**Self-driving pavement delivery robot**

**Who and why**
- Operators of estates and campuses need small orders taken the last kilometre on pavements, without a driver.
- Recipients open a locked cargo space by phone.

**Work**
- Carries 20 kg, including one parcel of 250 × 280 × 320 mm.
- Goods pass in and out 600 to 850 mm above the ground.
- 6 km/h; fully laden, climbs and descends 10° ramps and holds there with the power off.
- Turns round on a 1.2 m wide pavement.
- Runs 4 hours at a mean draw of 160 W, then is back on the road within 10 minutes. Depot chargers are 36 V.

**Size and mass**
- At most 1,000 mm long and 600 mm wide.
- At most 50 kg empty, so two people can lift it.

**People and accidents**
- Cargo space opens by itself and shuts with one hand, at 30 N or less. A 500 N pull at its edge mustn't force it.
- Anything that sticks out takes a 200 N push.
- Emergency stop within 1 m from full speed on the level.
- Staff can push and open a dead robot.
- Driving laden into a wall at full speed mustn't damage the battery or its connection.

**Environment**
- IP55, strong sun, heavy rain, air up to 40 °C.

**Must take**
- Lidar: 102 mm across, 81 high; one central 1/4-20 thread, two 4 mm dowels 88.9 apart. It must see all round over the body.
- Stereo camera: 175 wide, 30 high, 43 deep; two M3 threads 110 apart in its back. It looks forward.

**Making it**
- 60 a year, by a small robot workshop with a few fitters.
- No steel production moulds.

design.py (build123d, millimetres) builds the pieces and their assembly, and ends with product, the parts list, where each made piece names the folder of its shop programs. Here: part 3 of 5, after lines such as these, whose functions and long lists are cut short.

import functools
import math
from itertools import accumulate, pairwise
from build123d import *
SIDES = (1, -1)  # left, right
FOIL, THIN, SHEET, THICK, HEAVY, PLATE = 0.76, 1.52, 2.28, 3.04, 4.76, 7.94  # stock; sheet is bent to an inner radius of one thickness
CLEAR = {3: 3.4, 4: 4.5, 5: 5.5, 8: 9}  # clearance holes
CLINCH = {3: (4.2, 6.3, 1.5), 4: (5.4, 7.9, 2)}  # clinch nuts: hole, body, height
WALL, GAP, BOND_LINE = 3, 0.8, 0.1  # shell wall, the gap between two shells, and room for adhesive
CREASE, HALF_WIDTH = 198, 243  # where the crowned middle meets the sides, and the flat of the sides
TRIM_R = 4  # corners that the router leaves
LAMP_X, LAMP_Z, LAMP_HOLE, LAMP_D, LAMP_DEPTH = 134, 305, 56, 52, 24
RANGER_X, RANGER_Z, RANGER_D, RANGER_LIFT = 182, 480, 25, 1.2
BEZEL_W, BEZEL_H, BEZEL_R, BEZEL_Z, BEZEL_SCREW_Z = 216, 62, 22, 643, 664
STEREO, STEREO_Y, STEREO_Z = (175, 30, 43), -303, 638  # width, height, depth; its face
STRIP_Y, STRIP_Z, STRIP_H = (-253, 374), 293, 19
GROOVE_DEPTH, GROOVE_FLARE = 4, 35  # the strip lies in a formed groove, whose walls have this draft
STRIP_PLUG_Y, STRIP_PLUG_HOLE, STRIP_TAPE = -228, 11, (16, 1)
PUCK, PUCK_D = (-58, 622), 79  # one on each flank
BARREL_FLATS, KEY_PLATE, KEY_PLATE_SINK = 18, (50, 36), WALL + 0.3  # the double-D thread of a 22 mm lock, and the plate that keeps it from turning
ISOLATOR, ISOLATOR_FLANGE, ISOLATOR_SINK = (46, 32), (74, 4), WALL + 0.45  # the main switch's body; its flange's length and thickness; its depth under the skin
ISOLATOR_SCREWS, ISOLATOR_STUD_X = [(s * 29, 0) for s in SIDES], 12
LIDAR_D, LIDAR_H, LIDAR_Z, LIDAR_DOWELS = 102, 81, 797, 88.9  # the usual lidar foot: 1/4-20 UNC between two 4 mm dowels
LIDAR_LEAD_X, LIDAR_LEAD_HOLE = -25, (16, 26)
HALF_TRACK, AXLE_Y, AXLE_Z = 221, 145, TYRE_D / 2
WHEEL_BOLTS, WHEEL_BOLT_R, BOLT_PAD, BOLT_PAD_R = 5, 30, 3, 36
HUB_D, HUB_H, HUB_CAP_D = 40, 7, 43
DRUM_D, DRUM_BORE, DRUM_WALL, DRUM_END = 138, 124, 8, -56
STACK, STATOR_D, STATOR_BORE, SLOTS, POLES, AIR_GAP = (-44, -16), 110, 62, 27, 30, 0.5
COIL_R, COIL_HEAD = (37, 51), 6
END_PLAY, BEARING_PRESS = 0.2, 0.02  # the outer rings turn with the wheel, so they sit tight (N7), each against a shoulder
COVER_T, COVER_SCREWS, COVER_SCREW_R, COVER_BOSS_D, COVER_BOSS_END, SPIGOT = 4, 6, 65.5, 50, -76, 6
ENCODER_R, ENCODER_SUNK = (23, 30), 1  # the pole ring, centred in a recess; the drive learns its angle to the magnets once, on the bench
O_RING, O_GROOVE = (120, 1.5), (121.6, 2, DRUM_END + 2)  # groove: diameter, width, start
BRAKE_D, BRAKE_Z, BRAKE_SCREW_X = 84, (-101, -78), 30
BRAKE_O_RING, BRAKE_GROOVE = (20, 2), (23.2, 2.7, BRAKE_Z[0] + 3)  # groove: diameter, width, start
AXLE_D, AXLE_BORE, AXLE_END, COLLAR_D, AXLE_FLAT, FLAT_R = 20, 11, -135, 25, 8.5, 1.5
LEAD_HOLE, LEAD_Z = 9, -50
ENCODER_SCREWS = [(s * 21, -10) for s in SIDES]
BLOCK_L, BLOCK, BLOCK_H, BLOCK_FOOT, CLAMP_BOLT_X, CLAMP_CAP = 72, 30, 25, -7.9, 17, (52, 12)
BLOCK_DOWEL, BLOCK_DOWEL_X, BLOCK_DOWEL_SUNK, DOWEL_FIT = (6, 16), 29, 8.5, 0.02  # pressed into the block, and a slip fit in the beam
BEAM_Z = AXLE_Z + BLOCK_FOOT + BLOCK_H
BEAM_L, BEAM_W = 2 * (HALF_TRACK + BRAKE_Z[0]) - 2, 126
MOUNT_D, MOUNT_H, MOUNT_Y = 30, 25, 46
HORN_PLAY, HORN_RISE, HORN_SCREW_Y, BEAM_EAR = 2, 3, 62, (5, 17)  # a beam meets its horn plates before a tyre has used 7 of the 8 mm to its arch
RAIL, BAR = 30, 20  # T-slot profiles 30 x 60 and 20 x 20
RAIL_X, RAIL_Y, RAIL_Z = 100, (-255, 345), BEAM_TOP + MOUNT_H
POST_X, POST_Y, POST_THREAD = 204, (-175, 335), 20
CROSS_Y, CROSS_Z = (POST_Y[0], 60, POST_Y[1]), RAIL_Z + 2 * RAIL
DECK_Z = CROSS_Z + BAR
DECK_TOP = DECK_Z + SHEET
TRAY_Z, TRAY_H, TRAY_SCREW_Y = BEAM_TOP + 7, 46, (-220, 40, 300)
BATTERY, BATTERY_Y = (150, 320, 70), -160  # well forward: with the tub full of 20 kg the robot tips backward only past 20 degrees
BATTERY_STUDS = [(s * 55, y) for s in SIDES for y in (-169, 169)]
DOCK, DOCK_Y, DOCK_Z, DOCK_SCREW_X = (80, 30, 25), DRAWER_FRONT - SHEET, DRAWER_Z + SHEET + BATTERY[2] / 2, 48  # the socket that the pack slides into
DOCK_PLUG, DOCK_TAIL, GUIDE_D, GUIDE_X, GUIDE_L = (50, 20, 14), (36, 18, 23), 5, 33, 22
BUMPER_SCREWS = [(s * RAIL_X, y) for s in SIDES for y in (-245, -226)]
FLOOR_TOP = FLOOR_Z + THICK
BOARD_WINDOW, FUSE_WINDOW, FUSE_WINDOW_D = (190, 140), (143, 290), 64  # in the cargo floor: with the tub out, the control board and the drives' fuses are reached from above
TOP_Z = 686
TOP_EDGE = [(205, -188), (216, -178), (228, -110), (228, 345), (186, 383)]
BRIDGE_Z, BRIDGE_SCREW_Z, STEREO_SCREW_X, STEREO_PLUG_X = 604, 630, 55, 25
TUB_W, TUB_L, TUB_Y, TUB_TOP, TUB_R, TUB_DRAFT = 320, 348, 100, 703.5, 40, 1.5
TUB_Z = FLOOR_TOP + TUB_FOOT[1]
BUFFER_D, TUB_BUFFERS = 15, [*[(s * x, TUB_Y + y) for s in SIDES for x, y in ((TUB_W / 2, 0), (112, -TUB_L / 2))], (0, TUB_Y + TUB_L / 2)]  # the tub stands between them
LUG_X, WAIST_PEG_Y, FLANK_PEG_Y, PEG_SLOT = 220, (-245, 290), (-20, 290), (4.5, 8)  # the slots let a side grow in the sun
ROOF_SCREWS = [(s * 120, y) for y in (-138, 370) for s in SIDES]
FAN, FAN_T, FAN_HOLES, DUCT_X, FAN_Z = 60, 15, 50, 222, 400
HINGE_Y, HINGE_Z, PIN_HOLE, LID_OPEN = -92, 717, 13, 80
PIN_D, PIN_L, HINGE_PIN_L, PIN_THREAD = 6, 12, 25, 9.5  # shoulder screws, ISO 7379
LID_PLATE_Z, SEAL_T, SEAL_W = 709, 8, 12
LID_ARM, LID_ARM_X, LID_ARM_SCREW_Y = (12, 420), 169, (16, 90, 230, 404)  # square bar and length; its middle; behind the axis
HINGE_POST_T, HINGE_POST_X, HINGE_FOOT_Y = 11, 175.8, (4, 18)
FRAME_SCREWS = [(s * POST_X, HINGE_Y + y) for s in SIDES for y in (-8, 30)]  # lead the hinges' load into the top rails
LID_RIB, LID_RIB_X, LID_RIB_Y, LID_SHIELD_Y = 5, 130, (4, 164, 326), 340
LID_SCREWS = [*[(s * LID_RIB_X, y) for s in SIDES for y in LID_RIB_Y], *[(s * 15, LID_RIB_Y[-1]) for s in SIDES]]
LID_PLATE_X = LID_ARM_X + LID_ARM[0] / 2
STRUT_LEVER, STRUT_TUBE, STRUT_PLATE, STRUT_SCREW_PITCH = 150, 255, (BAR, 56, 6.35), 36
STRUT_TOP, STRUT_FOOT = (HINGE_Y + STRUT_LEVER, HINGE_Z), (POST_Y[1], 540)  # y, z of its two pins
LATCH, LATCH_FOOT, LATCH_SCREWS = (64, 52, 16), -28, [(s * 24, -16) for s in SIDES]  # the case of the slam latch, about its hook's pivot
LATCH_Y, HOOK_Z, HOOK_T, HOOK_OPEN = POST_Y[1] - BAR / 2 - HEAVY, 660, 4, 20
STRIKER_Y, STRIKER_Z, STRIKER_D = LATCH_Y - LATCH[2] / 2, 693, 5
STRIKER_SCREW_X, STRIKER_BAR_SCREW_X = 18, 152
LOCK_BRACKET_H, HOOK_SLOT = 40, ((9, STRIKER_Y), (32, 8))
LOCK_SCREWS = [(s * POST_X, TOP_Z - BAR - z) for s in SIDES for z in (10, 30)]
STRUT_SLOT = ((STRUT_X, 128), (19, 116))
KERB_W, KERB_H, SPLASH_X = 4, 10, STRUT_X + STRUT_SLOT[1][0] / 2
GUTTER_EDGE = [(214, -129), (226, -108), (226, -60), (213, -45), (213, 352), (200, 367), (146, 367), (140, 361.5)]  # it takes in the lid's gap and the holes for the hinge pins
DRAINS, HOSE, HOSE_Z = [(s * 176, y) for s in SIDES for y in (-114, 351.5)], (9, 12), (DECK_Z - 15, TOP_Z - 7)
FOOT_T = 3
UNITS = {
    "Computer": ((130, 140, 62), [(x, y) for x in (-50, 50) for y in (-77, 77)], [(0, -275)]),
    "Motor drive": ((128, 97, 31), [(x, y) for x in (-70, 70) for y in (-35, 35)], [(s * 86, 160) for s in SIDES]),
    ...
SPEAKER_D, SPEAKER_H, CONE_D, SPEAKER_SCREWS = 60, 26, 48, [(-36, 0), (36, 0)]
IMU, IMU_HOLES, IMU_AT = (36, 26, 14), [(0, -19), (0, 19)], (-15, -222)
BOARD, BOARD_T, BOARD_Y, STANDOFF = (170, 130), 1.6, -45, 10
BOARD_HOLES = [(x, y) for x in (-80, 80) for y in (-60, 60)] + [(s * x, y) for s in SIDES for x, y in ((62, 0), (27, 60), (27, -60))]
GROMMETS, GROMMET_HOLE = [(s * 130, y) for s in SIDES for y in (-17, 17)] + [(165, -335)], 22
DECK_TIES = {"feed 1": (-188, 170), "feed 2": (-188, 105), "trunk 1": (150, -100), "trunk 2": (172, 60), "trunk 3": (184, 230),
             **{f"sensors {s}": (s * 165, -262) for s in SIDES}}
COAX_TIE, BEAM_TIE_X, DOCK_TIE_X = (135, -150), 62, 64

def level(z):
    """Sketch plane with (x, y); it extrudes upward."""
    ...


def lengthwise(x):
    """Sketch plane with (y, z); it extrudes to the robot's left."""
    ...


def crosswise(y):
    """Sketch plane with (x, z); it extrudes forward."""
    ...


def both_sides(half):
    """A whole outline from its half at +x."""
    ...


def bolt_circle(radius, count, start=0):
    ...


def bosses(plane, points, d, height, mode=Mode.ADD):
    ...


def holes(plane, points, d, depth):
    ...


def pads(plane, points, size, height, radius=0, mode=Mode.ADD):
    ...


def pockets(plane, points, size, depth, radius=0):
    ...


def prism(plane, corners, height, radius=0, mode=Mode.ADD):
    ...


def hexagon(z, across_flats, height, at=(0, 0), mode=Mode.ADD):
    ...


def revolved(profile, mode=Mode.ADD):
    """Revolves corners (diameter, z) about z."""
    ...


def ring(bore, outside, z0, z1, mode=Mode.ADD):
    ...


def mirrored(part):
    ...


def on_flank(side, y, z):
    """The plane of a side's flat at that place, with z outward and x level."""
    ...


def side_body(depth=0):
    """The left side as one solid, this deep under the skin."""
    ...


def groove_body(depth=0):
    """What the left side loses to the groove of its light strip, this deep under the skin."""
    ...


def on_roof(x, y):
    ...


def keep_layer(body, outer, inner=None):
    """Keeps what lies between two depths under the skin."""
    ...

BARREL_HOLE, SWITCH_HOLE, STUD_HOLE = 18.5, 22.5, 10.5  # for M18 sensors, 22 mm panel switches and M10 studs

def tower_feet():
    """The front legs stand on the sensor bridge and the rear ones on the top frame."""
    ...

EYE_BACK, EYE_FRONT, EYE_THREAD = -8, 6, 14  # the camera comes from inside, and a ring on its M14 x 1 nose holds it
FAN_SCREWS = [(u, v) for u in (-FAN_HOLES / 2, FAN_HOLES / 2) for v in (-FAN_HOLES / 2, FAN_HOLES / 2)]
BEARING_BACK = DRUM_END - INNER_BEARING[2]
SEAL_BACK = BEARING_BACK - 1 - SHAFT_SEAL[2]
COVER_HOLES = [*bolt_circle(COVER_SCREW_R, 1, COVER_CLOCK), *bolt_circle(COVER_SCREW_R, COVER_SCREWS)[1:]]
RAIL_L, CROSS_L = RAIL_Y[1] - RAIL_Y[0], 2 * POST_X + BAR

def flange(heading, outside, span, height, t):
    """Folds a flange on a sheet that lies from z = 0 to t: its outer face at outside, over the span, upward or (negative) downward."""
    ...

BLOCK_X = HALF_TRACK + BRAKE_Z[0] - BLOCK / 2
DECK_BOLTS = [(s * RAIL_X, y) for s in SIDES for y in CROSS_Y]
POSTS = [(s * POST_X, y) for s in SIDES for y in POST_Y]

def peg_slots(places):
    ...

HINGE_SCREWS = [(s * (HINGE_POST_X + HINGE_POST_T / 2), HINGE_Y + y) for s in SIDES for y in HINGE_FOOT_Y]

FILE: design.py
def make_top_frame():
    with BuildPart() as frame:
        prism(level(0), both_sides(TOP_EDGE), SHEET, 6)
        pockets(level(0), [(0, TUB_Y)], (TUB_W + 6, TUB_L + 6), SHEET, TUB_R + 3)  # the moulding's size strays by 1%
        for at, size in (STRUT_SLOT, HOOK_SLOT):
            pockets(level(0), [at], size, SHEET, 2)
        holes(level(0), POSTS + FRAME_SCREWS, CLEAR[5], SHEET)
        holes(level(0), [*HINGE_SCREWS, *ROOF_SCREWS, *[foot[:2] for foot in tower_feet()[2:]]], CLEAR[4], SHEET)
        peg_slots(FLANK_PEG_Y)
        holes(level(0), DRAINS, STUD_HOLE, SHEET)
    return frame.part


def make_gutter():
    """With the tub's collar, this kerb makes the top frame a closed tray: rain from the gap round the lid leaves it by four hoses, which end under the deck."""
    with BuildPart() as gutter:
        with BuildSketch():
            edge = Polygon(*both_sides(GUTTER_EDGE), align=None)
            offset(edge, -KERB_W, kind=Kind.INTERSECTION, mode=Mode.SUBTRACT)
        extrude(amount=KERB_H)
    return gutter.part


def make_tub_collar():
    """The gutter's inner kerb: it is stretched round the tub, and rings the slots of strut and latch."""
    (strut_at, strut_size), (hook_at, hook_size) = STRUT_SLOT, HOOK_SLOT
    striker_room = (hook_size[0] + 6, 28)
    with BuildPart() as collar:
        pads(level(0), [(0, TUB_Y)], (TUB_W + 22, TUB_L + 22), KERB_H, TUB_R + 11)
        for at, (width, length) in (STRUT_SLOT, (hook_at, striker_room)):
            pads(level(0), [at], (width + 2 * KERB_W, length + 2 * KERB_W), KERB_H, KERB_W + 2)
        pads(level(0), [(hook_at[0], hook_at[1] - 24)], (12, 16), KERB_H)
        pockets(level(0), [(0, TUB_Y)], (TUB_W - 6, TUB_L - 6), KERB_H, TUB_R - 3)
        pockets(level(0), [strut_at], strut_size, KERB_H, 2)
        pockets(level(0), [hook_at], striker_room, KERB_H, 2)
    return collar.part


def make_drain():
    with BuildPart() as drain:
        revolved([(7, 1), (14, 1), (16, 0), (10, 0), (10, -9), (HOSE[0], -9), (HOSE[0], -24), (HOSE[0] - 1, -26), (7, -26)])
    return drain.part


def make_sensor_bridge():
    front, rear, half = STEREO_Y + STEREO[2], POST_Y[0] - BAR / 2, POST_X + BAR / 2
    with BuildPart() as bridge:
        prism(level(0), both_sides([(90, front + 2 * SHEET), (90, rear - 22), (half, rear - 18), (half, rear - 2 * SHEET)]), SHEET)
        flange("front", -front, (-90, 90), BEZEL_SCREW_Z + 8 - BRIDGE_Z, SHEET)
        flange("rear", rear, (-half, half), BRIDGE_SCREW_Z + 12 - BRIDGE_Z, SHEET)
        holes(crosswise(rear), [(s * POST_X, BRIDGE_SCREW_Z - BRIDGE_Z) for s in SIDES], CLEAR[5], SHEET)
        holes(crosswise(front), [(s * STEREO_SCREW_X, STEREO_Z - BRIDGE_Z) for s in SIDES], CLEAR[3], -SHEET)
        holes(crosswise(front), [(0, BEZEL_SCREW_Z - BRIDGE_Z)], CLINCH[4][0], -SHEET)
        pockets(crosswise(front), [(STEREO_PLUG_X, STEREO_Z - BRIDGE_Z)], (24, 16), -SHEET, 4)
        holes(level(0), [foot[:2] for foot in tower_feet()[:2]], CLEAR[4], SHEET)
        holes(level(0), [(IMU_AT[0] + x, IMU_AT[1] + y) for x, y in IMU_HOLES], CLINCH[4][0], SHEET)
    return bridge.part


# ================================================================ cargo bay, lid and lock
TUB_H, TUB_EDGE, TUB_CAP = TUB_TOP - TUB_Z, 9, 14  # the cap is routed off at a height taken from the floor, so the moulding's shrinkage doesn't reach the seal


@functools.cache
def tub_body(depth=0):
    """The closed moulding, this deep under its outside."""
    taper = (TUB_H + TUB_CAP) * math.tan(math.radians(TUB_DRAFT))
    with BuildPart() as body:
        for z, inset in ((depth, taper + depth), (TUB_H + TUB_CAP - depth, depth)):
            with BuildSketch(level(z)):
                RectangleRounded(TUB_W - 2 * inset, TUB_L - 2 * inset, TUB_R - inset)
        loft(ruled=True)
        fillet(body.edges().group_by(Axis.Z)[0] + body.edges().group_by(Axis.Z)[-1], TUB_EDGE - depth)
    return body.part


def make_cargo_tub():
    """Without a hole or a lip, so a spill stays in it and is wiped out. The lid keeps it in: with the lid's pins drawn it lifts out."""
    with BuildPart() as tub:
        add(tub_body())
        add(tub_body(WALL), mode=Mode.SUBTRACT)
        split(bisect_by=level(TUB_H), keep=Keep.BOTTOM)
    return tub.part


def make_buffer():
    with BuildPart() as buffer:
        revolved([(0, -8), (4, -8), (4, 0), (BUFFER_D, 0), (BUFFER_D, 21), (BUFFER_D - 6, 25), (0, 25)])
    return buffer.part


def make_lid_seal():
    """Soft EPDM foam of half-closed cells: the tub's edge sinks into it with 30 N all round, half of it at the latch."""
    outer, inner = (WALL - SEAL_W) / 2, (WALL + SEAL_W) / 2
    with BuildPart() as seal:
        pads(level(0), [(0, 0)], (TUB_W - 2 * outer, TUB_L - 2 * outer), SEAL_T, TUB_R - outer)
        pockets(level(0), [(0, 0)], (TUB_W - 2 * inner, TUB_L - 2 * inner), SEAL_T, TUB_R - inner)
    return seal.part


def make_splash_guard():
    """Hangs under the lid's skin, and comes down on the kerb between the lid's gap and the strut's slot. It is drawn free, with x toward the tail and y up."""
    (_, y), (_, length) = STRUT_SLOT
    low, high = TOP_Z + SHEET + KERB_H - 1, round(on_roof(SPLASH_X + KERB_W / 2, y).origin.Z - WALL + 0.3, 1)
    with BuildPart() as guard:
        pads(level(0), [(y, (low + high) / 2)], (length + 2 * KERB_W, high - low), KERB_W)
    return guard.part


LID_ARM_SCREWS = [(s * LID_ARM_X, HINGE_Y + y) for s in SIDES for y in LID_ARM_SCREW_Y]
STRIKER_SCREWS, STRIKER_BAR_SCREWS = [[(s * x, STRIKER_Y) for s in SIDES] for x in (STRIKER_SCREW_X, STRIKER_BAR_SCREW_X)]


def make_lid_plate():
    with BuildPart() as plate:
        prism(level(0), both_sides([(LID_PLATE_X, HINGE_Y + 10), (LID_PLATE_X, LID_SHIELD_Y - 2 * THIN)]), THIN, 4)
        flange("rear", LID_SHIELD_Y, (-70, 70), -19, THIN)  # keeps a blade in the lid's gap from the hook
        holes(level(0), [*LID_ARM_SCREWS, *LID_SCREWS, *STRIKER_SCREWS, *STRIKER_BAR_SCREWS], CLEAR[4], THIN)
    return plate.part


def make_striker_bar():
    """Leads a pull on the striker into both arms."""
    size = LID_ARM[0]
    with BuildPart() as bar:
        pads(level(0), [(0, 0)], (2 * LID_ARM_X - size - 1, size), size)
        holes(level(0), [(x, 0) for x, _ in STRIKER_SCREWS + STRIKER_BAR_SCREWS], 4, size)
    return bar.part


def make_lid_arm():
    """About the hinge's axis; the hinge's pin passes through it, and the strut's screws into it. 100 N on the open lid's edge bends it with 110 MPa."""
    size, length = LID_ARM
    drop = HINGE_Z - LID_PLATE_Z - THIN
    with BuildPart() as arm:
        pads(level(-drop), [(0, (length - size) / 2)], (size, length), size)
        holes(lengthwise(-size / 2), [(0, 0)], PIN_D + 0.1, size)
        holes(lengthwise(-size / 2), [(STRUT_LEVER, 0)], 5, size)
        holes(level(-drop), [(0, y) for y in LID_ARM_SCREW_Y], 4, size)
    return arm.part


BUSH_D, HINGE_THREAD, HINGE_RISE = 8, 9, HINGE_Z - TOP_Z - SHEET


def hinge_post_outline():
    """About the hinge's axis, with x toward the tail."""
    with BuildSketch() as outline:
        Polygon((-2, -HINGE_RISE), (24, -HINGE_RISE), (24, 15 - HINGE_RISE), (4, 6.5), (-8, 6.5), align=None)
        fillet(outline.vertices().group_by(Axis.Y)[-1], 6)
    return outline.sketch


def make_hinge_post():
    with BuildPart() as post:
        extrude(hinge_post_outline(), amount=HINGE_POST_T / 2, both=True)
        holes(level(-HINGE_POST_T / 2), [(0, 0)], BUSH_D, HINGE_POST_T)
        holes(crosswise(-HINGE_RISE), [(y, 0) for y in HINGE_FOOT_Y], 4, -HINGE_THREAD)
        holes(crosswise(-HINGE_RISE), [(y, 0) for y in HINGE_FOOT_Y], 3.3, -HINGE_THREAD - 2.5)
    return post.part


def make_hinge_bush():
    with BuildPart() as bush:
        revolved([(PIN_D + 0.06, -0.6), (12, -0.6), (12, 0), (BUSH_D + 0.04, 0), (BUSH_D + 0.04, HINGE_POST_T - 1), (PIN_D + 0.06, HINGE_POST_T - 1)])
    return bush.part


STRUT_SCREWS = [(0, s * STRUT_SCREW_PITCH / 2) for s in SIDES]


def make_strut_plate():
    """Carries the strut's lower pin. Sliding it along the rear post sets how far the lid opens."""
    *size, t = STRUT_PLATE
    with BuildPart() as plate:
        pads(level(0), [(0, 0)], size, t)
        holes(level(0), STRUT_SCREWS, CLEAR[5], t)
        holes(level(0), [(0, 0)], 5, t)
    return plate.part


def strut_length(angle):
    arm = Vector(STRUT_TOP[0] - HINGE_Y, STRUT_TOP[1] - HINGE_Z).rotate(Axis.Z, angle)
    return math.dist((HINGE_Y + arm.X, HINGE_Z + arm.Y), STRUT_FOOT)


STROKE = strut_length(LID_OPEN) - strut_length(0)


def strut_eye(z):
    bosses(lengthwise(-5.5), [(0, z)], 13, 11)
    holes(lengthwise(-5.5), [(0, z)], PIN_D + 0.1, 11)

def make_strut_tube():
    with BuildPart() as tube:
        revolved([(0, 0), (8, 0), (8, 22), (15, 24), (15, STRUT_TUBE), (6.1, STRUT_TUBE), (6.1, STRUT_TUBE - 15), (13, STRUT_TUBE - 15), (13, 32), (0, 32)])
        strut_eye(0)
    return tube.part


def make_strut_rod():
    piston = STRUT_TUBE - 15 - STROKE  # meets the tube's gland when the lid is open
    with BuildPart() as rod:
        revolved([(0, piston - 6), (12.9, piston - 6), (12.9, piston), (6, piston), (6, strut_length(0)), (0, strut_length(0))])
        strut_eye(strut_length(0))
    return rod.part


def make_lock_bracket():
    """Spans the rear posts, and bears up against the top rails: a pull of 500 N on the lid bends it with 45 MPa."""
    with BuildPart() as bracket:
        pads(level(0), [(0, TOP_Z - BAR - LOCK_BRACKET_H / 2)], (CROSS_L, LOCK_BRACKET_H), HEAVY, 2)
        holes(level(0), [*LOCK_SCREWS, *[(x, HOOK_Z + z) for x, z in LATCH_SCREWS]], CLEAR[5], HEAVY)
    return bracket.part


HOOK_SIDE = (LATCH[2] - HOOK_T) / 2


def make_latch():
    """About the hook's pivot; z = 0 is its back. Spring, motor and switch lie inside."""
    *size, depth = LATCH
    with BuildPart() as latch:
        pads(level(0), [(0, LATCH_FOOT + size[1] / 2)], size, depth, 4)
        pockets(level(HOOK_SIDE - 0.2), [(6, 10)], (36, 44), HOOK_T + 0.4)
        bosses(level(0), [(0, 0)], PIN_D, depth)
        bosses(lengthwise(size[0] / 2), [(0, depth / 2)], 8, 8)  # takes the sheath of the key's cable
        holes(level(0), LATCH_SCREWS, CLEAR[5], depth)
    return latch.part


def make_latch_hook():
    """The striker pushes its ramp aside, and the spring snaps it back. It stands straight over its pivot, so a pull on the lid can't turn it."""
    throat, wire = STRIKER_Z - HOOK_Z + STRIKER_D / 2 + 0.1, STRIKER_D / 2 + 1
    with BuildPart() as hook:
        prism(level(HOOK_SIDE), [(-7, -7), (7, -7), (12, 20), (12, throat + 4), (4, throat + 9), (-4.5, throat + 1), (-4.5, throat), (wire, throat), (wire, 24), (-7, 7)], HOOK_T, 0.4)
        holes(level(HOOK_SIDE), [(0, 0)], PIN_D + 0.06, HOOK_T)
    return hook.part


STRIKER_FOOT = 2


def make_striker():
    """A loop of wire on a plate; z = 0 is the face it seats on."""
    reach, leg = LID_PLATE_Z - STRIKER_Z, 9
    with BuildPart() as striker:
        with BuildLine(Plane.YZ) as loop:
            FilletPolyline((-leg, 0), (-leg, reach), (leg, reach), (leg, 0), radius=4)
        with BuildSketch():
            with Locations((0, -leg)):
                Circle(STRIKER_D / 2)
        sweep(path=loop.line)
        pads(level(0), [(0, 0)], (2 * STRIKER_SCREW_X + 12, 12), STRIKER_FOOT, 3)
        pads(level(0), [(0, 0)], (14, 2 * leg + 8), STRIKER_FOOT, 3)
        holes(level(0), [(s * STRIKER_SCREW_X, 0) for s in SIDES], CLEAR[4], STRIKER_FOOT)
    return striker.part


# ================================================================ bought sensors, lamps and switches; z = 0 is the face they seat on
def make_lidar():
    with BuildPart() as lidar:
        revolved([(6.35, 0), (LIDAR_D, 0), (LIDAR_D, 11), (LIDAR_D - 4, 12), (LIDAR_D - 4, 13), (LIDAR_D - 2, 13.5), (LIDAR_D - 2, LIDAR_H - 16), (LIDAR_D - 4, LIDAR_H - 15), (0, LIDAR_H - 15), (0, 9), (6.35, 9)])
        holes(level(0), [(0, s * LIDAR_DOWELS / 2) for s in SIDES], 4.1, 5)
    return lidar.part


def make_lidar_top():
    with BuildPart() as top:
        revolved([(0, -15), (LIDAR_D - 2, -15), (LIDAR_D - 2, -2), (LIDAR_D - 6, 0), (36, 0), (36, -0.5), (0, -0.5)])
        for z in (-12, -8.5, -5):  # cooling grooves
            ring(LIDAR_D - 4, LIDAR_D, z, z + 1, Mode.SUBTRACT)
        holes(level(0), bolt_circle(LIDAR_D / 2 - 3, 6), 11, -3)
    return top.part


def make_stereo_camera():
    width, height, depth = STEREO
    lenses = [(s * 60, 0) for s in SIDES]
    with BuildPart() as camera:
        with BuildSketch():
            SlotOverall(width, height)
        extrude(amount=depth)
        fillet(camera.edges().group_by(Axis.Z)[-1], 2)
        holes(level(depth), lenses, 20, -2)
        bosses(level(depth - 2), lenses, 12, 1.5)
        pockets(level(depth), [(40, 0)], (10, 2.5), -0.5, 1)  # status lamp
        holes(level(0), [(s * STEREO_SCREW_X, 0) for s in SIDES], 3, 7)
        cut_sockets("Stereo camera")
    return camera.part


def make_camera_seal():
    """Foam tape round the stereo camera, drawn free."""
    width, height, _ = STEREO
    with BuildPart() as seal:
        with BuildSketch(level(4)):
            SlotOverall(width + 2.8, height + 4)
            SlotOverall(width, height, mode=Mode.SUBTRACT)
        extrude(amount=10)
    return seal.part


def make_front_camera():
    with BuildPart() as camera:
        revolved([(0, -30), (18, -30), (18, 0), (25, 0), (25, 3), (23, 4), (17, 4), (16, 2.5), (11, 2.5), (7, 3.6), (0, 4)])
    return camera.part


def make_side_camera():
    with BuildPart() as camera:
        revolved([(0, -14), (22, -14), (22, 0), (EYE_THREAD, 0), (EYE_THREAD, 14.5), (10, 14.5), (6, 15.6), (0, 16)])
        cut_sockets("Side camera")
    return camera.part


def make_ranger():
    with BuildPart() as ranger:
        revolved([(0, -24), (18, -24), (18, 0), (RANGER_D, 0), (RANGER_D, 3), (22, 5), (16, 5), (16, 4), (0, 4)])
    return ranger.part


def make_headlight():
    with BuildPart() as lamp:
        revolved([(0, -16), (10, -16), (10, 0), (LAMP_D - 8, 0), (LAMP_D, 6), (LAMP_D, LAMP_DEPTH - 3), (LAMP_D - 3, LAMP_DEPTH - 1), (LAMP_D - 7, LAMP_DEPTH - 1),
                  (LAMP_D - 8, LAMP_DEPTH - 3), (0, LAMP_DEPTH - 3)])
        with Locations(*[(x, y, LAMP_DEPTH - 8) for x, y in [(0, 0), *bolt_circle(14.5, 6)]]):
            Sphere(8)
    return lamp.part


STRIP_PLUG_X = on_flank(1, 0, STRIP_Z).origin.X - GROOVE_DEPTH - WALL - 2


@functools.cache
def make_left_light_strip():
    with BuildPart() as strip:
        pads(lengthwise(CREASE + 1), [(sum(STRIP_Y) / 2, STRIP_Z)], (STRIP_Y[1] - STRIP_Y[0] - 0.1, STRIP_H - 0.1), 60, TRIM_R)
        add(groove_body(-STRIP_TAPE[1]), mode=Mode.INTERSECT)
        keep_layer(side_body, -1)
        bosses(lengthwise(STRIP_PLUG_X), [(STRIP_PLUG_Y, STRIP_Z)], STRIP_PLUG_HOLE - 1, 2 * WALL + STRIP_TAPE[1])
        cut_sockets("Left light strip")
    return strip.part


def make_right_light_strip():
    return mirrored(make_left_light_strip())


@functools.cache
def make_left_strip_tape():
    """Holds the light strip by its whole length on the groove's floor, and seals the hole of its socket."""
    with BuildPart() as tape:
        pads(lengthwise(CREASE + 1), [(sum(STRIP_Y) / 2, STRIP_Z)], (STRIP_Y[1] - STRIP_Y[0] - 10, STRIP_TAPE[0]), 60)
        add(groove_body(), mode=Mode.INTERSECT)
        add(groove_body(-STRIP_TAPE[1]), mode=Mode.SUBTRACT)
        holes(lengthwise(CREASE), [(STRIP_PLUG_Y, STRIP_Z)], STRIP_PLUG_HOLE, 60)
    return tape.part


def make_right_strip_tape():
    return mirrored(make_left_strip_tape())


def make_puck_aerial():
    with BuildPart() as puck:
        revolved([(0, -14), (18, -14), (18, 0), (PUCK_D, 0), (PUCK_D, 14), (0, 14)])
        fillet(puck.edges().filter_by(GeomType.CIRCLE).sort_by(Axis.Z)[-1], 4)
        cut_sockets("Puck aerial")
    return puck.part


def make_stop_button():
    with BuildPart() as button:
        revolved([(0, -42), (20, -42), (20, -16), (22, -16), (22, 0), (30, 0), (30, 7), (22, 8), (22, 14), (40, 15), (40, 22), (32, 26), (16, 28), (0, 28.5)])
    return button.part


def make_key_barrel():
    """A switch or lock with its key out."""
    with BuildPart() as switch:
        revolved([(0, -34), (22, -34), (22, 0), (30, 0), (28, 2.5), (0, 2.5)])
        pockets(level(0), [(s * (BARREL_FLATS + 4) / 2, 0) for s in SIDES], (4, 22), -34)
        pockets(level(2.5), [(0, 0)], (3, 12), -12, 1)
    return switch.part


def make_main_switch():
    """A battery isolator with its key out. Two screws through its flange take the key's torque, and a wall parts its studs."""
    (d, depth), (length, t) = ISOLATOR, ISOLATOR_FLANGE
    with BuildPart() as switch:
        revolved([(0, -depth), (d, -depth), (d, 0), (22, 0), (22, 6), (20, 7), (0, 7)])
        with BuildSketch():
            SlotOverall(length, 24)
        extrude(amount=-t)
        holes(level(0), ISOLATOR_SCREWS, CLEAR[5], -t)
        pockets(level(7), [(0, 0)], (6, 13), -14, 2)
        pads(level(-depth), [(0, 0)], (2, d - 10), -12)
        for side in SIDES:
            bosses(level(-depth), [(side * ISOLATOR_STUD_X, 0)], 6, -11)
            hexagon(-depth - 3, 10, -5, (side * ISOLATOR_STUD_X, 0))
    return switch.part


def make_charge_socket():
    """With its cap on."""
    with BuildPart() as socket:
        revolved([(0, -22), (22, -22), (22, 0), (30, 0), (29, 1.5), (25, 1.5), (24, 3), (0, 3)])
    return socket.part


def make_fan():
    """It blows toward +z; its impeller is drawn fast to its frame."""
    with BuildPart() as fan:
        pads(level(0), [(0, 0)], (FAN, FAN), FAN_T, 4)
        holes(level(0), [(0, 0)], FAN - 3, FAN_T)
        bosses(level(1), [(0, 0)], 26, FAN_T - 1)
        pads(level(FAN_T), [(0, 0)], (FAN - 1, 3), -2)
        with PolarLocations(19, 7):
            with Locations((0, 0, FAN_T / 2 - 1)):
                Box(15, 14, 1, rotation=(35, 0, 0))
        holes(level(0), FAN_SCREWS, 4, FAN_T)
        pads(crosswise(-FAN / 2), [(0, FAN_T / 2)], (9, 8), 5)
        cut_sockets("Fan")
    return fan.part


# ================================================================ bought electronics
LEFT, RIGHT, REAR, FRONT, UP, DOWN = (1, 0, 0), (-1, 0, 0), (0, 1, 0), (0, -1, 0), (0, 0, 1), (0, 0, -1)
MOUTHS = {"USB-A": (13, 6, 12), "USB-C": (9, 3.5, 6.5), "RJ45": (11.8, 7, 13), "SMA": (6.5, 6.5, 4), "XT60": (14, 7, 8), "MR30": (12, 5.7, 6),
          "JST PH 2": (6, 4.7, 4.5), "JST PH 8": (18, 4.7, 4.5), "JST XH 3": (10, 5.9, 5), "JST XH 4": (12.5, 5.9, 5), "Micro-Fit 2x1": (7.1, 4.1, 6)}
TIE_MOUNT_H, LUG_T, STUD_AXES = 5, 1.5, {"ring M5": UP, "ring M6": DOWN}
# Where each bought unit is connected, in its own coordinates: kind of end, place, the way out.
SOCKETS = {
    "Battery dock": {"lead": ("lead", (-DOCK_TAIL[0] / 2, 0, DOCK_TAIL[1] / 2 - DOCK_TAIL[2]), RIGHT)},
    "Backup battery": {"lead": ("lead", (16, 26, 40), UP)},
    "Main fuse": {"in": ("ring M5", (15, 0, 16), FRONT), "out": ("ring M5", (-15, 0, 16), REAR)},
    "Drive fuses": {name: ("ring M5", (-15, 14 * k - 21, 24), RIGHT) for k, name in enumerate(("left", "right", "link", "in"))},
    "Converter fuse": {"in": ("ring M5", (-15, 0, 16), REAR), "out": ("ring M5", (15, 0, 16), FRONT), "precharge": ("ring M5", (15, 0, 16 + LUG_T), LEFT)},
    "Main switch": {"in": ("ring M6", (-ISOLATOR_STUD_X, 0, -ISOLATOR[1]), RIGHT), "out": ("ring M6", (ISOLATOR_STUD_X, 0, -ISOLATOR[1]), LEFT)},
    "Charge socket": {"lead": ("screw", (0, 0, -22), DOWN)},
    "Contactor": {"in": ("ring M5", (0, 11, 48), LEFT), "converter": ("ring M5", (0, 11, 48 + LUG_T), RIGHT),
                  "out": ("ring M5", (0, -11, 48), LEFT), "coil": ("lead", (-12, -20, 35), FRONT)},
    "Minus bar": {"battery": ("ring M5", (22, 0, 16), REAR), "left": ("ring M5", (0, 0, 16), FRONT), "right": ("ring M5", (-22, 0, 16), RIGHT),
                  "converter": ("ring M5", (-22, 0, 16 + LUG_T), FRONT)},
    "Converter": {"in": ("lead", (29, -15, 26), LEFT), "out": ("lead", (-18, -37, 14), FRONT)},
    "Motor drive": {"power": ("XT60", (0, 48.5, 16), REAR), "can": ("JST XH 4", (0, -48.5, 16), FRONT),
                    **{f"phases {s}": ("MR30", (s * 50, -48.5, 16), FRONT) for s in SIDES},
                    **{f"encoder {s}": ("JST PH 8", (s * 27, -48.5, 16), FRONT) for s in SIDES}},
    "Computer": {**{f"usb {s} {k}": ("USB-A", (s * 65, 14 - 22 * k, 20), (s, 0, 0)) for s in SIDES for k in range(3)},
                 "front camera": ("USB-A", (65, -52, 20), LEFT), "lidar": ("RJ45", (-65, -52, 20), RIGHT),
                 "router": ("RJ45", (-65, 50, 40), RIGHT), "speaker": ("USB-A", (-65, 50, 16), RIGHT),
                 "power": ("Micro-Fit 2x1", (52, 70, 40), REAR), "link": ("JST XH 3", (-52, 70, 40), REAR)},
    "Router": {"lan": ("RJ45", (-25, -37, 14), FRONT), "power": ("Micro-Fit 2x1", (10, -37, 14), FRONT),
               "mobile": ("SMA", (42, -18, 16), LEFT), "gnss": ("SMA", (42, 8, 16), LEFT), "diversity": ("SMA", (-42, -5, 16), RIGHT)},
    "Inertial unit": {"lead": ("lead", (-18, 6, 8), RIGHT)},
    "Speaker": {"lead": ("lead", (-30, 0, 18), RIGHT)},
    "Lidar": {"lead": ("lead", (LIDAR_LEAD_X, 0, 0), DOWN)},
    "Stereo camera": {"usb": ("USB-C", (STEREO_PLUG_X, 0, 0), DOWN)},
    "Front camera": {"lead": ("lead", (0, 0, -30), DOWN)},
    "Side camera": {"lead": ("USB-C", (0, -11, -8), FRONT)},
    **{f"{name} light strip": {"lead": ("JST PH 2", (s * STRIP_PLUG_X, STRIP_PLUG_Y, STRIP_Z), (-s, 0, 0))} for name, s in (("Left", 1), ("Right", -1))},
    "Ranger": {"lead": ("lead", (0, 0, -24), DOWN)},
    "Headlight": {"lead": ("lead", (0, 0, -16), DOWN)},
    "Puck aerial": {"mobile": ("SMA", (0, -4.8, -14), DOWN), "gnss": ("SMA", (0, 4.8, -14), DOWN)},
    "Stop button": {"contacts": ("screw", (0, 0, -42), DOWN)},
    "Brake key switch": {"contacts": ("screw", (0, 0, -34), DOWN)},
    "Latch": {"lead": ("lead", (-LATCH[0] / 2, 0, LATCH[2] / 2), RIGHT)},
    "Fan": {"lead": ("JST PH 2", (0, -FAN / 2 - 5, FAN_T / 2), FRONT)},
    "Winding": {"lead": ("lead", (0, COIL_R[0] - 1, STACK[0] - 3.5), FRONT)},
    "Encoder": {"lead": ("lead", (0, -ENCODER_R[0], LEAD_Z + 1), REAR)},
    "Brake": {f"lead {s}": ("lead", (s * BRAKE_D / 2, 0, BRAKE_Z[0] + 7), (s, 0, 0)) for s in SIDES},
}
HAND = {1: "left", -1: "right"}
# The control board's headers, J1 onward: place on the board, and the nets from pin 1.
HEADERS = {
    "supply": ((-56, 58), ["GND", "+12V"]),
    "computer": ((58, -55), ["PC_12V", "GND"]),
    "lidar": ((-60, -56), ["LIDAR_12V", "GND"]),
    "router": ((42, -56), ["ROUTER_12V", "GND"]),
    "link": ((-44, -56), ["RS232_TX", "RS232_RX", "GND"]),
    "stop": ((-19, 47), ["STOP_12V", "RUN_12V", "STOP_12V", "ENABLE"]),
    "latch": ((2, 47), ["LOGIC_12V", "UNLOCK", "LID", "GND"]),
    "release": ((0, 59), ["SAFE_12V", "STOP_12V", "BACKUP", "PUSH_PLUS", "PUSH_MINUS", "GND"]),
    "backup": ((-76, 4), ["BACKUP", "GND", "AUX_12V"]),
    "precharge": ((56, 59), ["CONVERTER", "LINK"]),
    "coil": ((21, 47), ["RUN_12V", "COIL"]),
    **{f"{HAND[s]} {name}": ((s * x, y), [net.format(HAND[s][0].upper()) for net in nets]) for s in SIDES for name, x, y, nets in (
        ("ranger", 76, -42, ["+5V", "GND", "TRIG_{}", "ECHO_{}"]), ("lamp", 76, -26, ["AUX_12V", "LAMPS"]), ("strip", 76, -12, ["AUX_12V", "STRIPS"]),
        ("front brake", 76, 20, ["FEED_{}", "BRAKES_{}"]), ("rear brake", 76, 42, ["FEED_{}", "BRAKES_{}"]),
        ("fan", 37, 47, ["AUX_12V", "FANS"]), ("can", 54, 47, ["CANH", "CANL", "GND", "ENABLE"]))},
}


def socket_row(out):
    """The way along which a socket's pins lie."""
    return Vector(1, 0, 0) if out[2] else Vector(0, 0, 1).cross(Vector(out))


def cut_sockets(piece):
    """Cuts a unit's sockets and stands its terminal studs on it, each with its nut."""
    studs = []
    for kind, at, out in SOCKETS[piece].values():
        if kind in MOUTHS:
            *size, depth = MOUTHS[kind]
            pockets(Plane(at, x_dir=socket_row(out), z_dir=out), [(0, 0)], size, -depth)
        elif kind == "ring M5" and at[:2] not in studs:
            studs.append(at[:2])
            bosses(level(at[2]), [at[:2]], 5, 9)
            hexagon(at[2] + 3, 8, 4, at[:2])


def cased_unit(piece, size, feet, fins=0, radius=3):
    """A case on a foot plate, with its sockets."""
    width, length, height = size
    plate = [max(2 * abs(foot[k]) + 12 for foot in feet) for k in (0, 1)]
    with BuildPart() as unit:
        pads(level(0), [(0, 0)], (width, length), height, radius)
        pads(level(0), [(0, 0)], plate, FOOT_T, 3)
        if fins:
            pockets(level(height), [((k - (fins - 1) / 2) * (width - 10) / fins, 0) for k in range(fins)], (5, length), -height / 6)
        holes(level(0), feet, CLEAR[4], FOOT_T)
        cut_sockets(piece)
    return unit.part


def make_speaker():
    """Its cone faces the seat."""
    with BuildPart() as speaker:
        with BuildSketch():
            SlotOverall(2 * SPEAKER_SCREWS[1][0] + 12, 14)
        extrude(amount=FOOT_T)
        revolved([(0, 0), (SPEAKER_D, 0), (SPEAKER_D, SPEAKER_H - 4), (SPEAKER_D - 8, SPEAKER_H), (0, SPEAKER_H)])
        Cone(CONE_D / 2, 8, 7, align=(Align.CENTER, Align.CENTER, Align.MIN), mode=Mode.SUBTRACT)
        holes(level(0), SPEAKER_SCREWS, 4, FOOT_T)
    return speaker.part


def make_deck_unit(piece, fins=0, radius=3):
    return cased_unit(piece, *UNITS[piece][:2], fins, radius)


def make_battery():
    width, length, height = BATTERY
    with BuildPart() as battery:
        pads(crosswise(length / 2), [(0, height / 2)], (width, height), length, 6)
        pads(level(0), [(0, 0)], (width - 20, length + 36), FOOT_T, 4)
        holes(level(0), BATTERY_STUDS, CLEAR[5], FOOT_T)
        nose = crosswise(-length / 2)
        pads(nose, [(0, height / 2)], DOCK_PLUG[:2], DOCK_PLUG[2], 4)
        bosses(nose, [(s * GUIDE_X, height / 2) for s in SIDES], GUIDE_D, GUIDE_L)
        chamfer(battery.edges().group_by(Axis.Y)[0], 2)
    return battery.part


def make_battery_dock():
    """The pack's guide pins find it before the contacts meet, which float in it."""
    *size, depth = DOCK
    with BuildPart() as dock:
        pads(level(0), [(0, 0)], size, depth, 4)
        pockets(level(depth), [(0, 0)], (DOCK_PLUG[0] + 0.6, DOCK_PLUG[1] + 0.6), -DOCK_PLUG[2], 4)
        holes(level(depth), [(s * GUIDE_X, 0) for s in SIDES], GUIDE_D + 0.6, -GUIDE_L)
        chamfer(dock.edges().group_by(Axis.Z)[-1], 1.5)
        pads(level(0), [(0, 0)], (2 * DOCK_SCREW_X + 14, 16), FOOT_T, 4)
        pads(level(0), [(0, 0)], DOCK_TAIL[:2], -DOCK_TAIL[2], 4)
        holes(level(0), [(s * DOCK_SCREW_X, 0) for s in SIDES], CLEAR[4], FOOT_T)
    return dock.part


def make_control_board():
    with BuildPart() as board:
        pads(level(0), [(0, 0)], BOARD, BOARD_T)
        holes(level(0), BOARD_HOLES, 3.2, BOARD_T)
    return board.part


def make_grommet(hole, t):
    with BuildPart() as grommet:
        revolved([(hole - 6, -3), (hole - 2, -3), (hole + 2.4, -0.6), (hole + 2.4, 0), (hole, 0), (hole, t), (hole + 6, t), (hole + 5, t + 2.5), (hole - 6, t + 2.5)])
    return grommet.part


def make_blind_grommet():
    d = FUSE_WINDOW_D
    with BuildPart() as grommet:
        revolved([(d - 6, -3), (d - 2, -3), (d + 2.4, -0.6), (d + 2.4, 0), (d, 0), (d, THICK), (d + 5, THICK), (d + 4, THICK + 1), (0, THICK + 1), (0, THICK - 0.5), (d - 6, THICK - 0.5)])
    return grommet.part


def make_lead_bush(d):
    """Lines a hole of this size in the axle."""
    with BuildPart() as bush:
        revolved([(d - 1, -6.5), (d + 0.04, -6.5), (d + 0.04, 0), (d + 2, 0), (d + 2, 0.8), (d, 0.8), (d - 1, 0)])
    return bush.part


def make_tie_mount():
    with BuildPart() as mount:
        pads(level(0), [(0, 0)], (19, 19), 1.5, 2)
        pads(level(0), [(0, 0)], (9, 9), TIE_MOUNT_H)
        pockets(level(1.5), [(0, 0)], (5, 9), 2)
        pockets(level(1.5), [(0, 0)], (9, 5), 2)
    return mount.part


# ================================================================ fasteners
def make_cap_screw(d, length):
    head, key = {3: (5.5, 2.5), 4: (7, 3), 5: (8.5, 4), 6: (10, 5), 6.35: (9.5, 4.8), 8: (13, 6)}[d]
    with BuildPart() as screw:
        revolved([(0, -length), (0.8 * d, -length), (d, 0.1 * d - length), (d, 0), (head, 0), (head, 0.9 * d), (0.9 * head, d), (0, d)])
        hexagon(d, key, -0.55 * d, mode=Mode.SUBTRACT)
    return screw.part


def make_button_screw(d, length):
    head, key = {3: (5.7, 2), 4: (7.6, 2.5), 5: (9.5, 3), 6: (10.5, 4), 8: (14, 5)}[d]
    height = 0.55 * d
    with BuildPart() as screw:
        revolved([(0, -length), (0.8 * d, -length), (d, 0.1 * d - length), (d, 0), (head, 0), (head, 0.15 * height), (0.85 * head, 0.55 * height), (0.45 * head, height), (0, height)])
        hexagon(height, key, -0.6 * height, mode=Mode.SUBTRACT)
    return screw.part


def make_tapping_screw(length):
    with BuildPart() as screw:
        revolved([(0, -length), (0.7, -length), (3.5, 2.8 - length), (3.5, 0), (6.6, 0), (6.6, 1.7), (4.5, 2.9), (0, 2.9)])
        pockets(level(2.9), [(0, 0)], (3.6, 0.9), -1.5)
        pockets(level(2.9), [(0, 0)], (0.9, 3.6), -1.5)
    return screw.part


def make_shoulder_screw(length):
    """ISO 7379; z = 0 is its shoulder."""
    with BuildPart() as screw:
        revolved([(0, -PIN_THREAD), (5, -PIN_THREAD), (5, 0), (PIN_D, 0), (PIN_D, length), (10, length), (10, length + 4.5), (0, length + 4.5)])
        hexagon(length + 4.5, 3, -2.5, mode=Mode.SUBTRACT)
    return screw.part


def make_nut(d, across_flats, height, collar=0):
    with BuildPart() as nut:
        hexagon(0, across_flats, height)
        if collar:
            bosses(level(height), [(0, 0)], 0.9 * across_flats, collar)
        holes(level(0), [(0, 0)], d, height + collar)
    return nut.part


def make_clinch_nut(d):
    shank, body, height = CLINCH[d]
    with BuildPart() as nut:
        revolved([(d, -0.9), (shank, -0.9), (shank, 0), (body, 0), (body, height), (d, height)])
    return nut.part


def make_sleeve(bore, outside, z0, z1):
    """An insert, standoff, spacer or washer; without a bore, a pin, stud or magnet."""
    with BuildPart() as sleeve:
        ring(bore, outside, z0, z1)
    return sleeve.part


# ================================================================ where the copies go
PLACES = {}


def place(piece, *spots):
    """Adds copies of a piece, one as it is drawn if no place is given, and gives their names."""
    spots = [spot.location if isinstance(spot, Plane) else spot for spot in spots] or [Location()]
    known = PLACES.setdefault(piece, [])
    known += spots
    return [f"{piece}-{k + 1}" for k in range(len(known) - len(spots), len(known))]


def where(copy):
    piece, _, number = copy.rpartition("-")
    return PLACES[piece][int(number) - 1]


def over(plane, points=((0, 0),)):
    return [plane.location * Pos(u, v) for u, v in points]


def under(plane, points=((0, 0),)):
    return [spot * Rot(180, 0, 0) for spot in over(plane, points)]


def facing(way, *points, x_dir=None):
    return [Plane(point, x_dir=x_dir or socket_row(way), z_dir=way) for point in points]


def rounded(vector):
    return [round(v, 3) for v in vector]


def put(copies, way=UP, travel=40):
    return {"put": copies, "from": rounded(way), "travel": travel}


def fit(copies, travel=20, sense=1):
    """Steps that bring copies in along their own axes, those of one direction together."""
    steps = {}
    for copy in copies:
        steps.setdefault(tuple(rounded(Plane(where(copy)).z_dir * sense)), []).append(copy)
    return [put(names, way, travel) for way, names in steps.items()]


def fit_from_side(copies, travel=35, clear=0):
    """Steps that bring copies in through the nearer open side, this much nearer the middle to clear the laps, and then along their own axes."""
    seats = {copy: Plane(where(copy)) for copy in copies}
    return [{"put": [copy], "path": [rounded(seat.z_dir * travel), [math.copysign(200, seat.origin.X), math.copysign(clear, -seat.origin.Y), 0]]} for copy, seat in seats.items()]


def aside(name, first, steps, way, travel, **more):
    """Builds a group on the bench, and puts it in."""
    return [{"group": name, "steps": [{"put": first}, *steps]}, {**put([f"@{name}"], way, travel), **more}]


JOINS = []


def join(copies, host, how):
    JOINS.extend([copy, host[0], how] for copy in copies)
    return copies


def clinch_nuts(sheet, spots):
    return join(place("Clinch nut M4", *spots), sheet, "press")


def inserts(host, spots):
    return join(place("Insert M4", *spots), host, "press")  # knurled and melted in


def tie_mounts(host, spots):
    return join(place("Tie mount", *spots), host, "glue")


def drains(points, z, t, piece, span):
    """The steps that fit drains in a sheet of this height and thickness, each with its nut, hose and clip."""
    fittings, hoses, clips = [place(name, *over(level(height), points)) for name, height in (("Drain", z + t), (piece, 0), ("Hose clip", span[1] - 12))]
    for fitting, hose, clip in zip(fittings, hoses, clips):
        join([clip], join([hose], [fitting], "press"), "clamp")
    return [put(fittings), *fit(place("Panel nut M10", *under(level(z), points)), 30), put(hoses, DOWN, 30), put(clips, DOWN, round(span[1] - span[0]))]


def motor_wheel(name, side, y):
    """One hub motor with brake, axle block, tyre and rim: its copies by role, and the steps that build it."""
    out, back = (side, 0, 0), (-side, 0, 0)
    hub = facing(out, (side * HALF_TRACK, y, AXLE_Z))[0]
    at = {piece: place(piece, hub) for piece in ("Tyre", "Wheel barrel", "Rim", "Drum", "Motor cover", "Magnet ring", "Encoder ring", "Brake disc", "V ring",
                                                 "Axle", "Key", "Stator hub", "Stator", "Winding", "Encoder", "Brake")}
    for size, z in (("6002", END_PLAY / 2 - DRUM_WALL), ("6004", BEARING_BACK)):
        at[size] = place(f"Bearing {size} inner", hub.offset(z)) + place(f"Bearing {size} outer", hub.offset(z))
    seal, o_ring = place("Shaft seal", hub.offset(SEAL_BACK)), place("Cover O ring", hub.offset(O_GROOVE[2] + O_GROOVE[1] / 2))
    cover_screws = place("Cap screw M3x10", *under(hub.offset(DRUM_END - COVER_T), COVER_HOLES))
    brake_ring = place("Brake O ring", hub.offset(BRAKE_GROOVE[2] + BRAKE_GROOVE[1] / 2))
    encoder_screws = place("Screw M3x8", *under(hub.offset(STACK[0] - BOARD_T), ENCODER_SCREWS))
    wheel_bolts = place("Cap screw M5x10", *over(hub.offset(BOLT_PAD), bolt_circle(WHEEL_BOLT_R, WHEEL_BOLTS)))
    cap, cap_screw = place("Hub cap", hub.offset(HUB_H)), place("Screw M5x10", hub.offset(HUB_H + HEAVY))
    block = place("Axle block", hub.offset(BRAKE_Z[0] - BLOCK))
    dowels = join(place("Block dowel", *over(level(BEAM_Z - BLOCK_DOWEL_SUNK), [(side * BLOCK_X, y + e * BLOCK_DOWEL_X) for e in SIDES])), block, "press")
    brake_screws = place("Screw M5x40", *under(hub.offset(BRAKE_Z[0] - BLOCK), [(s * BRAKE_SCREW_X, 0) for s in SIDES]))
    lead_bushes = place("Lead bush 9", *[hub.location * Location((0, s * COLLAR_D / 2, LEAD_Z), (-90 * s, 0, 0)) for s in SIDES])
    end_bush = place("Lead bush 11", *under(hub.offset(AXLE_END)))  # potted round the leads with silicone, which isn't drawn
    join(at["Key"] + at["Stator hub"] + lead_bushes + end_bush, at["Axle"], "press")
    join(at["6002"][:1] + at["6004"][:1], at["Axle"], "press")  # the standing rings have a push fit (j6) against their shoulders
    join(at["Stator"], at["Stator hub"], "press")
    join(at["Magnet ring"], at["Drum"], "glue")
    join(at["6002"][1:], at["Drum"], "press")
    join(at["6004"][1:] + seal + at["V ring"], at["Motor cover"], "press")
    join(at["Encoder ring"], at["Motor cover"], "glue")
    join(at["Tyre"] + at["Rim"], at["Wheel barrel"], "press")
    at["turning"] = [*at["Tyre"], *at["Wheel barrel"], *at["Rim"], *at["Drum"], *at["Motor cover"], *at["Magnet ring"], *at["Encoder ring"], *at["Brake disc"], *at["V ring"],
                     at["6002"][1], at["6004"][1], *seal, *o_ring, *cover_screws, *wheel_bolts, *cap, *cap_screw]
    at["motor steps"] = aside(f"{name} motor", at["Axle"], [
        put(at["Key"], UP, 15), *fit(lead_bushes + end_bush),
        *aside(f"{name} stator", at["Stator hub"], [put(at["Stator"] + at["Winding"], out, 50)], out, 70),
        put(at["Encoder"], back, 100), *fit(encoder_screws),
        *aside(f"{name} rotor", at["Drum"], [put(at["6002"], back, 70), put(at["Magnet ring"], back, 50)], out, 70),
        *aside(f"{name} cover", at["Motor cover"], [put(seal, out), put(at["6004"], out), put(at["Encoder ring"], out), put(o_ring, out), put(at["V ring"], back)], back, 100),
        *fit(cover_screws), *aside(f"{name} brake", at["Brake"] + at["Brake disc"], [put(brake_ring, out)], back, 70),
        *aside(f"{name} block", block, fit(dowels), back, 40), *fit(brake_screws, 50)], DOWN, 120)
    at["wheel steps"] = [*aside(f"{name} tyre", at["Rim"], [put(at["Wheel barrel"], back, 60), put(at["Tyre"], back, 60)], out, 80),
                         *fit(wheel_bolts, 40), put(cap, out), *fit(cap_screw, 30)]
    return at


# ================================================================ wiring
# The free lengths of each harness, from end or hold to the next, in the order of its runs.
FREE_LENGTHS = {
    "Battery lead": [47, 155, 145, 275, 115, 170, 180, 205, 315, 205],
    "Contactor feed": [125],
    "Drive fuses feed": [150],
    "Left drive feed": [54, 135],
    "Right drive feed": [240, 56],
    "Converter fuse feed": [125],
    "Precharge lead": [100, 160, 215, 130],
    "Backup lead": [65],
    "12 V feed": [51, 67, 140, 110],
    "Rear loom": [115, 115, 105, 120, 125, 125, 150, 105, 90, 165, 125, 80, 115, 145, 175, 145, 175, 165, 155, 115],
    "Router lead": [110, 145],
    "Network lead": [185],
    "Puck leads": [150, 155, 135, 135, 95, 85],
    "Right puck lead": [150, 135, 135, 90],
    "Converter input": [80, 140],
    "Computer lead": [115],
    "Link lead": [120],
    "Front camera lead": [315],
    "Left can lead": [130],
    "Right can lead": [130],
    "Left front brake lead": [175, 140],
    "Right front brake lead": [175, 140],
    "Left rear brake lead": [175, 140],
    "Right rear brake lead": [175, 140],
    "Lidar lead": [320, 125, 135, 225, 200],
    "Front left phases": [280, 125, 230],
    "Front left encoder": [265, 130, 215],
    "Front right phases": [280, 125, 230],
    "Front right encoder": [265, 130, 215],
    "Rear left phases": [280, 125, 155],
    "Rear left encoder": [265, 130, 170],
    "Rear right phases": [280, 125, 155],
    "Rear right encoder": [265, 130, 170],
    "Speaker lead": [210],
    "Left sensor loom": [80, 85, 95, 140, 150, 235, 180, 215, 180, 230, 315],
    "Left light loom": [170, 195, 155, 260, 180, 170],
    "Right sensor loom": [80, 85, 95, 145, 150, 235, 180, 215, 180, 230, 280],
    "Right light loom": [170, 195, 155, 260, 180, 170],
}
COLOURS = ["red", "black", "yellow", "white", "blue", "green"]
ENCODER_PINS = {"5V": "red", "0V": "black", "A": "white", "B": "grey", "HU": "yellow", "HV": "green", "HW": "blue", "NTC": "brown"}


def socket(copy, name="lead", **more):
    kind, at, out = SOCKETS[copy.rpartition("-")[0]][name]
    seat = Plane(where(copy))
    out, row = [rounded(seat.from_local_coords(way) - seat.origin) for way in (out, STUD_AXES.get(kind) or socket_row(out))]
    return {"on": copy, "by": kind, "at": rounded(seat.from_local_coords(at)), "out": out, "row": row, **more}


def header(name):
    return {"board": "Control board-1", "ref": f"J{list(HEADERS).index(name) + 1}", "keyed": "numbered sleeve"}


def on_mount(mount, along, d=5, shift=(0, 0, 0)):
    return {"tie": mount, "at": rounded(Plane(where(mount)).offset(TIE_MOUNT_H + d / 2).origin + shift), "along": along}


def on_post(post, face, z, d=6, along=UP, shift=0):
    x, y, _ = where(post).position + Vector(face) * (BAR + d) / 2
    return {"tie": post, "at": rounded((x + shift, y, z)), "along": along}


def breakout(at, along):
    return {"at": rounded(at), "along": along}


def leads(name, end, size, amps, nets=None):
    """One wire from each pin of a header to the same pin at the other end."""
    nets = nets or HEADERS[name][1]
    return [[net, f"{name}.{pin}", f"{end}.{pin}", f"{size} {colour}", amps] for pin, (net, colour) in enumerate(zip(nets, COLOURS), 1)]


def ready_made(kind, d, start, end, amps=0):
    return {"kind": kind, "d": d, "from": start, "to": end, "amps": amps}


def covered(cover, *via):
    return {"via": via, "cover": cover}


def harness(name, after, ends, holds, runs, wires=(), cables=()):
    lengths = iter(FREE_LENGTHS.get(name, ()))
    runs = [dict(run) if isinstance(run, dict) else {"via": run} for run in runs]
    for run in runs:
        *stops, last = run["via"]
        run["via"] = [*[item for stop in stops for item in ([stop, next(lengths, 0)] if isinstance(stop, str) else [rounded(stop)])], last]
    return {"name": name, "after": after, "ends": ends, "holds": holds, "runs": runs, "wires": list(wires), "cables": list(cables)}


def jumper(name, start, end, via, wires=(), cables=(), after="Control board-1"):
    """A harness with two ends, a and b."""
    return harness(name, after, {"a": start, "b": end}, {}, [["a", *via, "b"]], wires, cables)


def board_lead(name, end, via, size, amps, holds=None, nets=None, after="Control board-1"):
    """A twisted lead from one header of the control board."""
    return harness(f"{name.capitalize()} lead", after, {name: header(name), "unit": end}, holds or {}, [covered("twisted", name, *via, "unit")], leads(name, "unit", size, amps, nets))

def wheel_harnesses(name, side, y, wheel, drive, rail_tie, beam):
    """Phases and encoder come through the hollow axle, go up the rail and through the deck, and then get their plugs; the brake's lead runs beside them."""
    end, hand = name.split()
    way = math.copysign(1, y)
    channel = round(side * way)  # the front wheels take the drives' inner channels
    x, gy = side * GROMMETS[0][0], way * abs(GROMMETS[0][1])

    def through_axle(kind, piece, d, shift, cover, **cores):
        plug = socket(drive, f"{kind} {channel}", keyed="numbered sleeve", fitted_in_place=True)
        holds = {"beam": {"tie": beam, "at": rounded((side * BEAM_TIE_X, y - way * (BEAM_W + d) / 2, BEAM_Z + shift)), "along": (side, 0, 0)},
                 "rail": on_mount(rail_tie, UP, d, (0, way * (shift - 2), 0))}
        bore = [(side * (HALF_TRACK + z), y, AXLE_Z + shift) for z in (LEAD_Z - 4, AXLE_END)]
        via = ["motor", *bore, (side * 40, way * 125, 90 + shift), (side * 26, way * 85, 88 + shift), "beam", "rail", (x, gy + way * (shift - 2), DECK_TOP + 5), "drive"]
        return harness(f"{name.capitalize()} {kind}", "Control board-1", {"motor": socket(*wheel[piece]), "drive": plug}, holds, [covered(cover, *via) if cover else via], **cores)

    wires = [[f"{name} {phase}", f"drive.{pin}", f"motor.{pin}", f"AWG18 silicone {colour}", 7] for pin, (phase, colour) in enumerate(zip("UVW", ("yellow", "green", "blue")), 1)]
    cores = [[f"{name} {net}", str(pin), str(pin), colour, 0.04] for pin, (net, colour) in enumerate(ENCODER_PINS.items(), 1)]
    return [through_axle("phases", "Winding", 5, 2, "braid", wires=wires),
            through_axle("encoder", "Encoder", 2.6, -2.5, None, cables=[{"kind": "8x0.05 screened PTFE cable", "d": 2.6, "from": "drive", "to": "motor", "cores": cores}]),
            board_lead(f"{hand} {end} brake", socket(*wheel["Brake"], f"lead {-channel}"), [(side * 105, gy - 12, 285), (x, gy + way * 5, DECK_TOP), "rail", (x, way * 55, 108)],
                       "AWG22", 0.42, {"rail": on_mount(rail_tie, DOWN, 3.2, (0, way * 4.5, 0))})]


if __name__ == "__main__":
    deck_top, deck_under, top_face, top_under = level(DECK_TOP), level(DECK_Z), level(TOP_Z + SHEET), level(TOP_Z)
    floor_top, bridge_top = level(FLOOR_TOP), level(BRIDGE_Z + SHEET)
    corners = {f"{end} {HAND[s]}": (s, y) for end, y in (("front", -AXLE_Y), ("rear", AXLE_Y)) for s in SIDES}

    # Chassis: rails with horn plates, tray with the battery's dock, bumper, cross members, deck and posts
    rails = place("Rail", *over(crosswise(RAIL_Y[1]), [(s * RAIL_X, RAIL_Z + RAIL) for s in SIDES]))
    mount_spots = {y: [(s * RAIL_X, y + e * MOUNT_Y) for s in SIDES for e in SIDES] for y in (-AXLE_Y, AXLE_Y)}
    all_mounts = [spot for spots in mount_spots.values() for spot in spots]
    tray_seats = [seat for s in SIDES for seat in facing((-s, 0, 0), *[(s * (RAIL_X - RAIL / 2), y, RAIL_Z + RAIL / 2) for y in TRAY_SCREW_Y], x_dir=UP)]
    horn_seats = [facing((s, 0, 0), (s * (RAIL_X + RAIL / 2), y + e * HORN_SCREW_Y, RAIL_Z + RAIL / 2), x_dir=UP)[0] for s, y in corners.values() for e in SIDES]
    rail_nuts = place("Rail nut M8", *under(level(RAIL_Z), all_mounts + BUMPER_SCREWS), *horn_seats) + place("Rail nut M5", *over(level(CROSS_Z), DECK_BOLTS), *tray_seats)
    motor_ties = {name: tie_mounts(rails[s < 0:], facing((s, 0, 0), (s * (RAIL_X + RAIL / 2), math.copysign(GROMMETS[0][1], y), RAIL_Z + RAIL))) for name, (s, y) in corners.items()}
    dock_seat, dock_screws = facing(REAR, (0, DOCK_Y, DOCK_Z))[0], [(s * DOCK_SCREW_X, 0) for s in SIDES]
    tray, dock, deck = place("Tray", level(TRAY_Z)), place("Battery dock", dock_seat), place("Deck", deck_under)
    dock_tie = tie_mounts(tray, under(dock_seat.offset(-SHEET), [(-DOCK_TIE_X, 0)]))
    deck_ties = dict(zip(DECK_TIES, tie_mounts(deck, over(deck_top, DECK_TIES.values()))))
    posts = place("Post", *over(deck_top, POSTS))
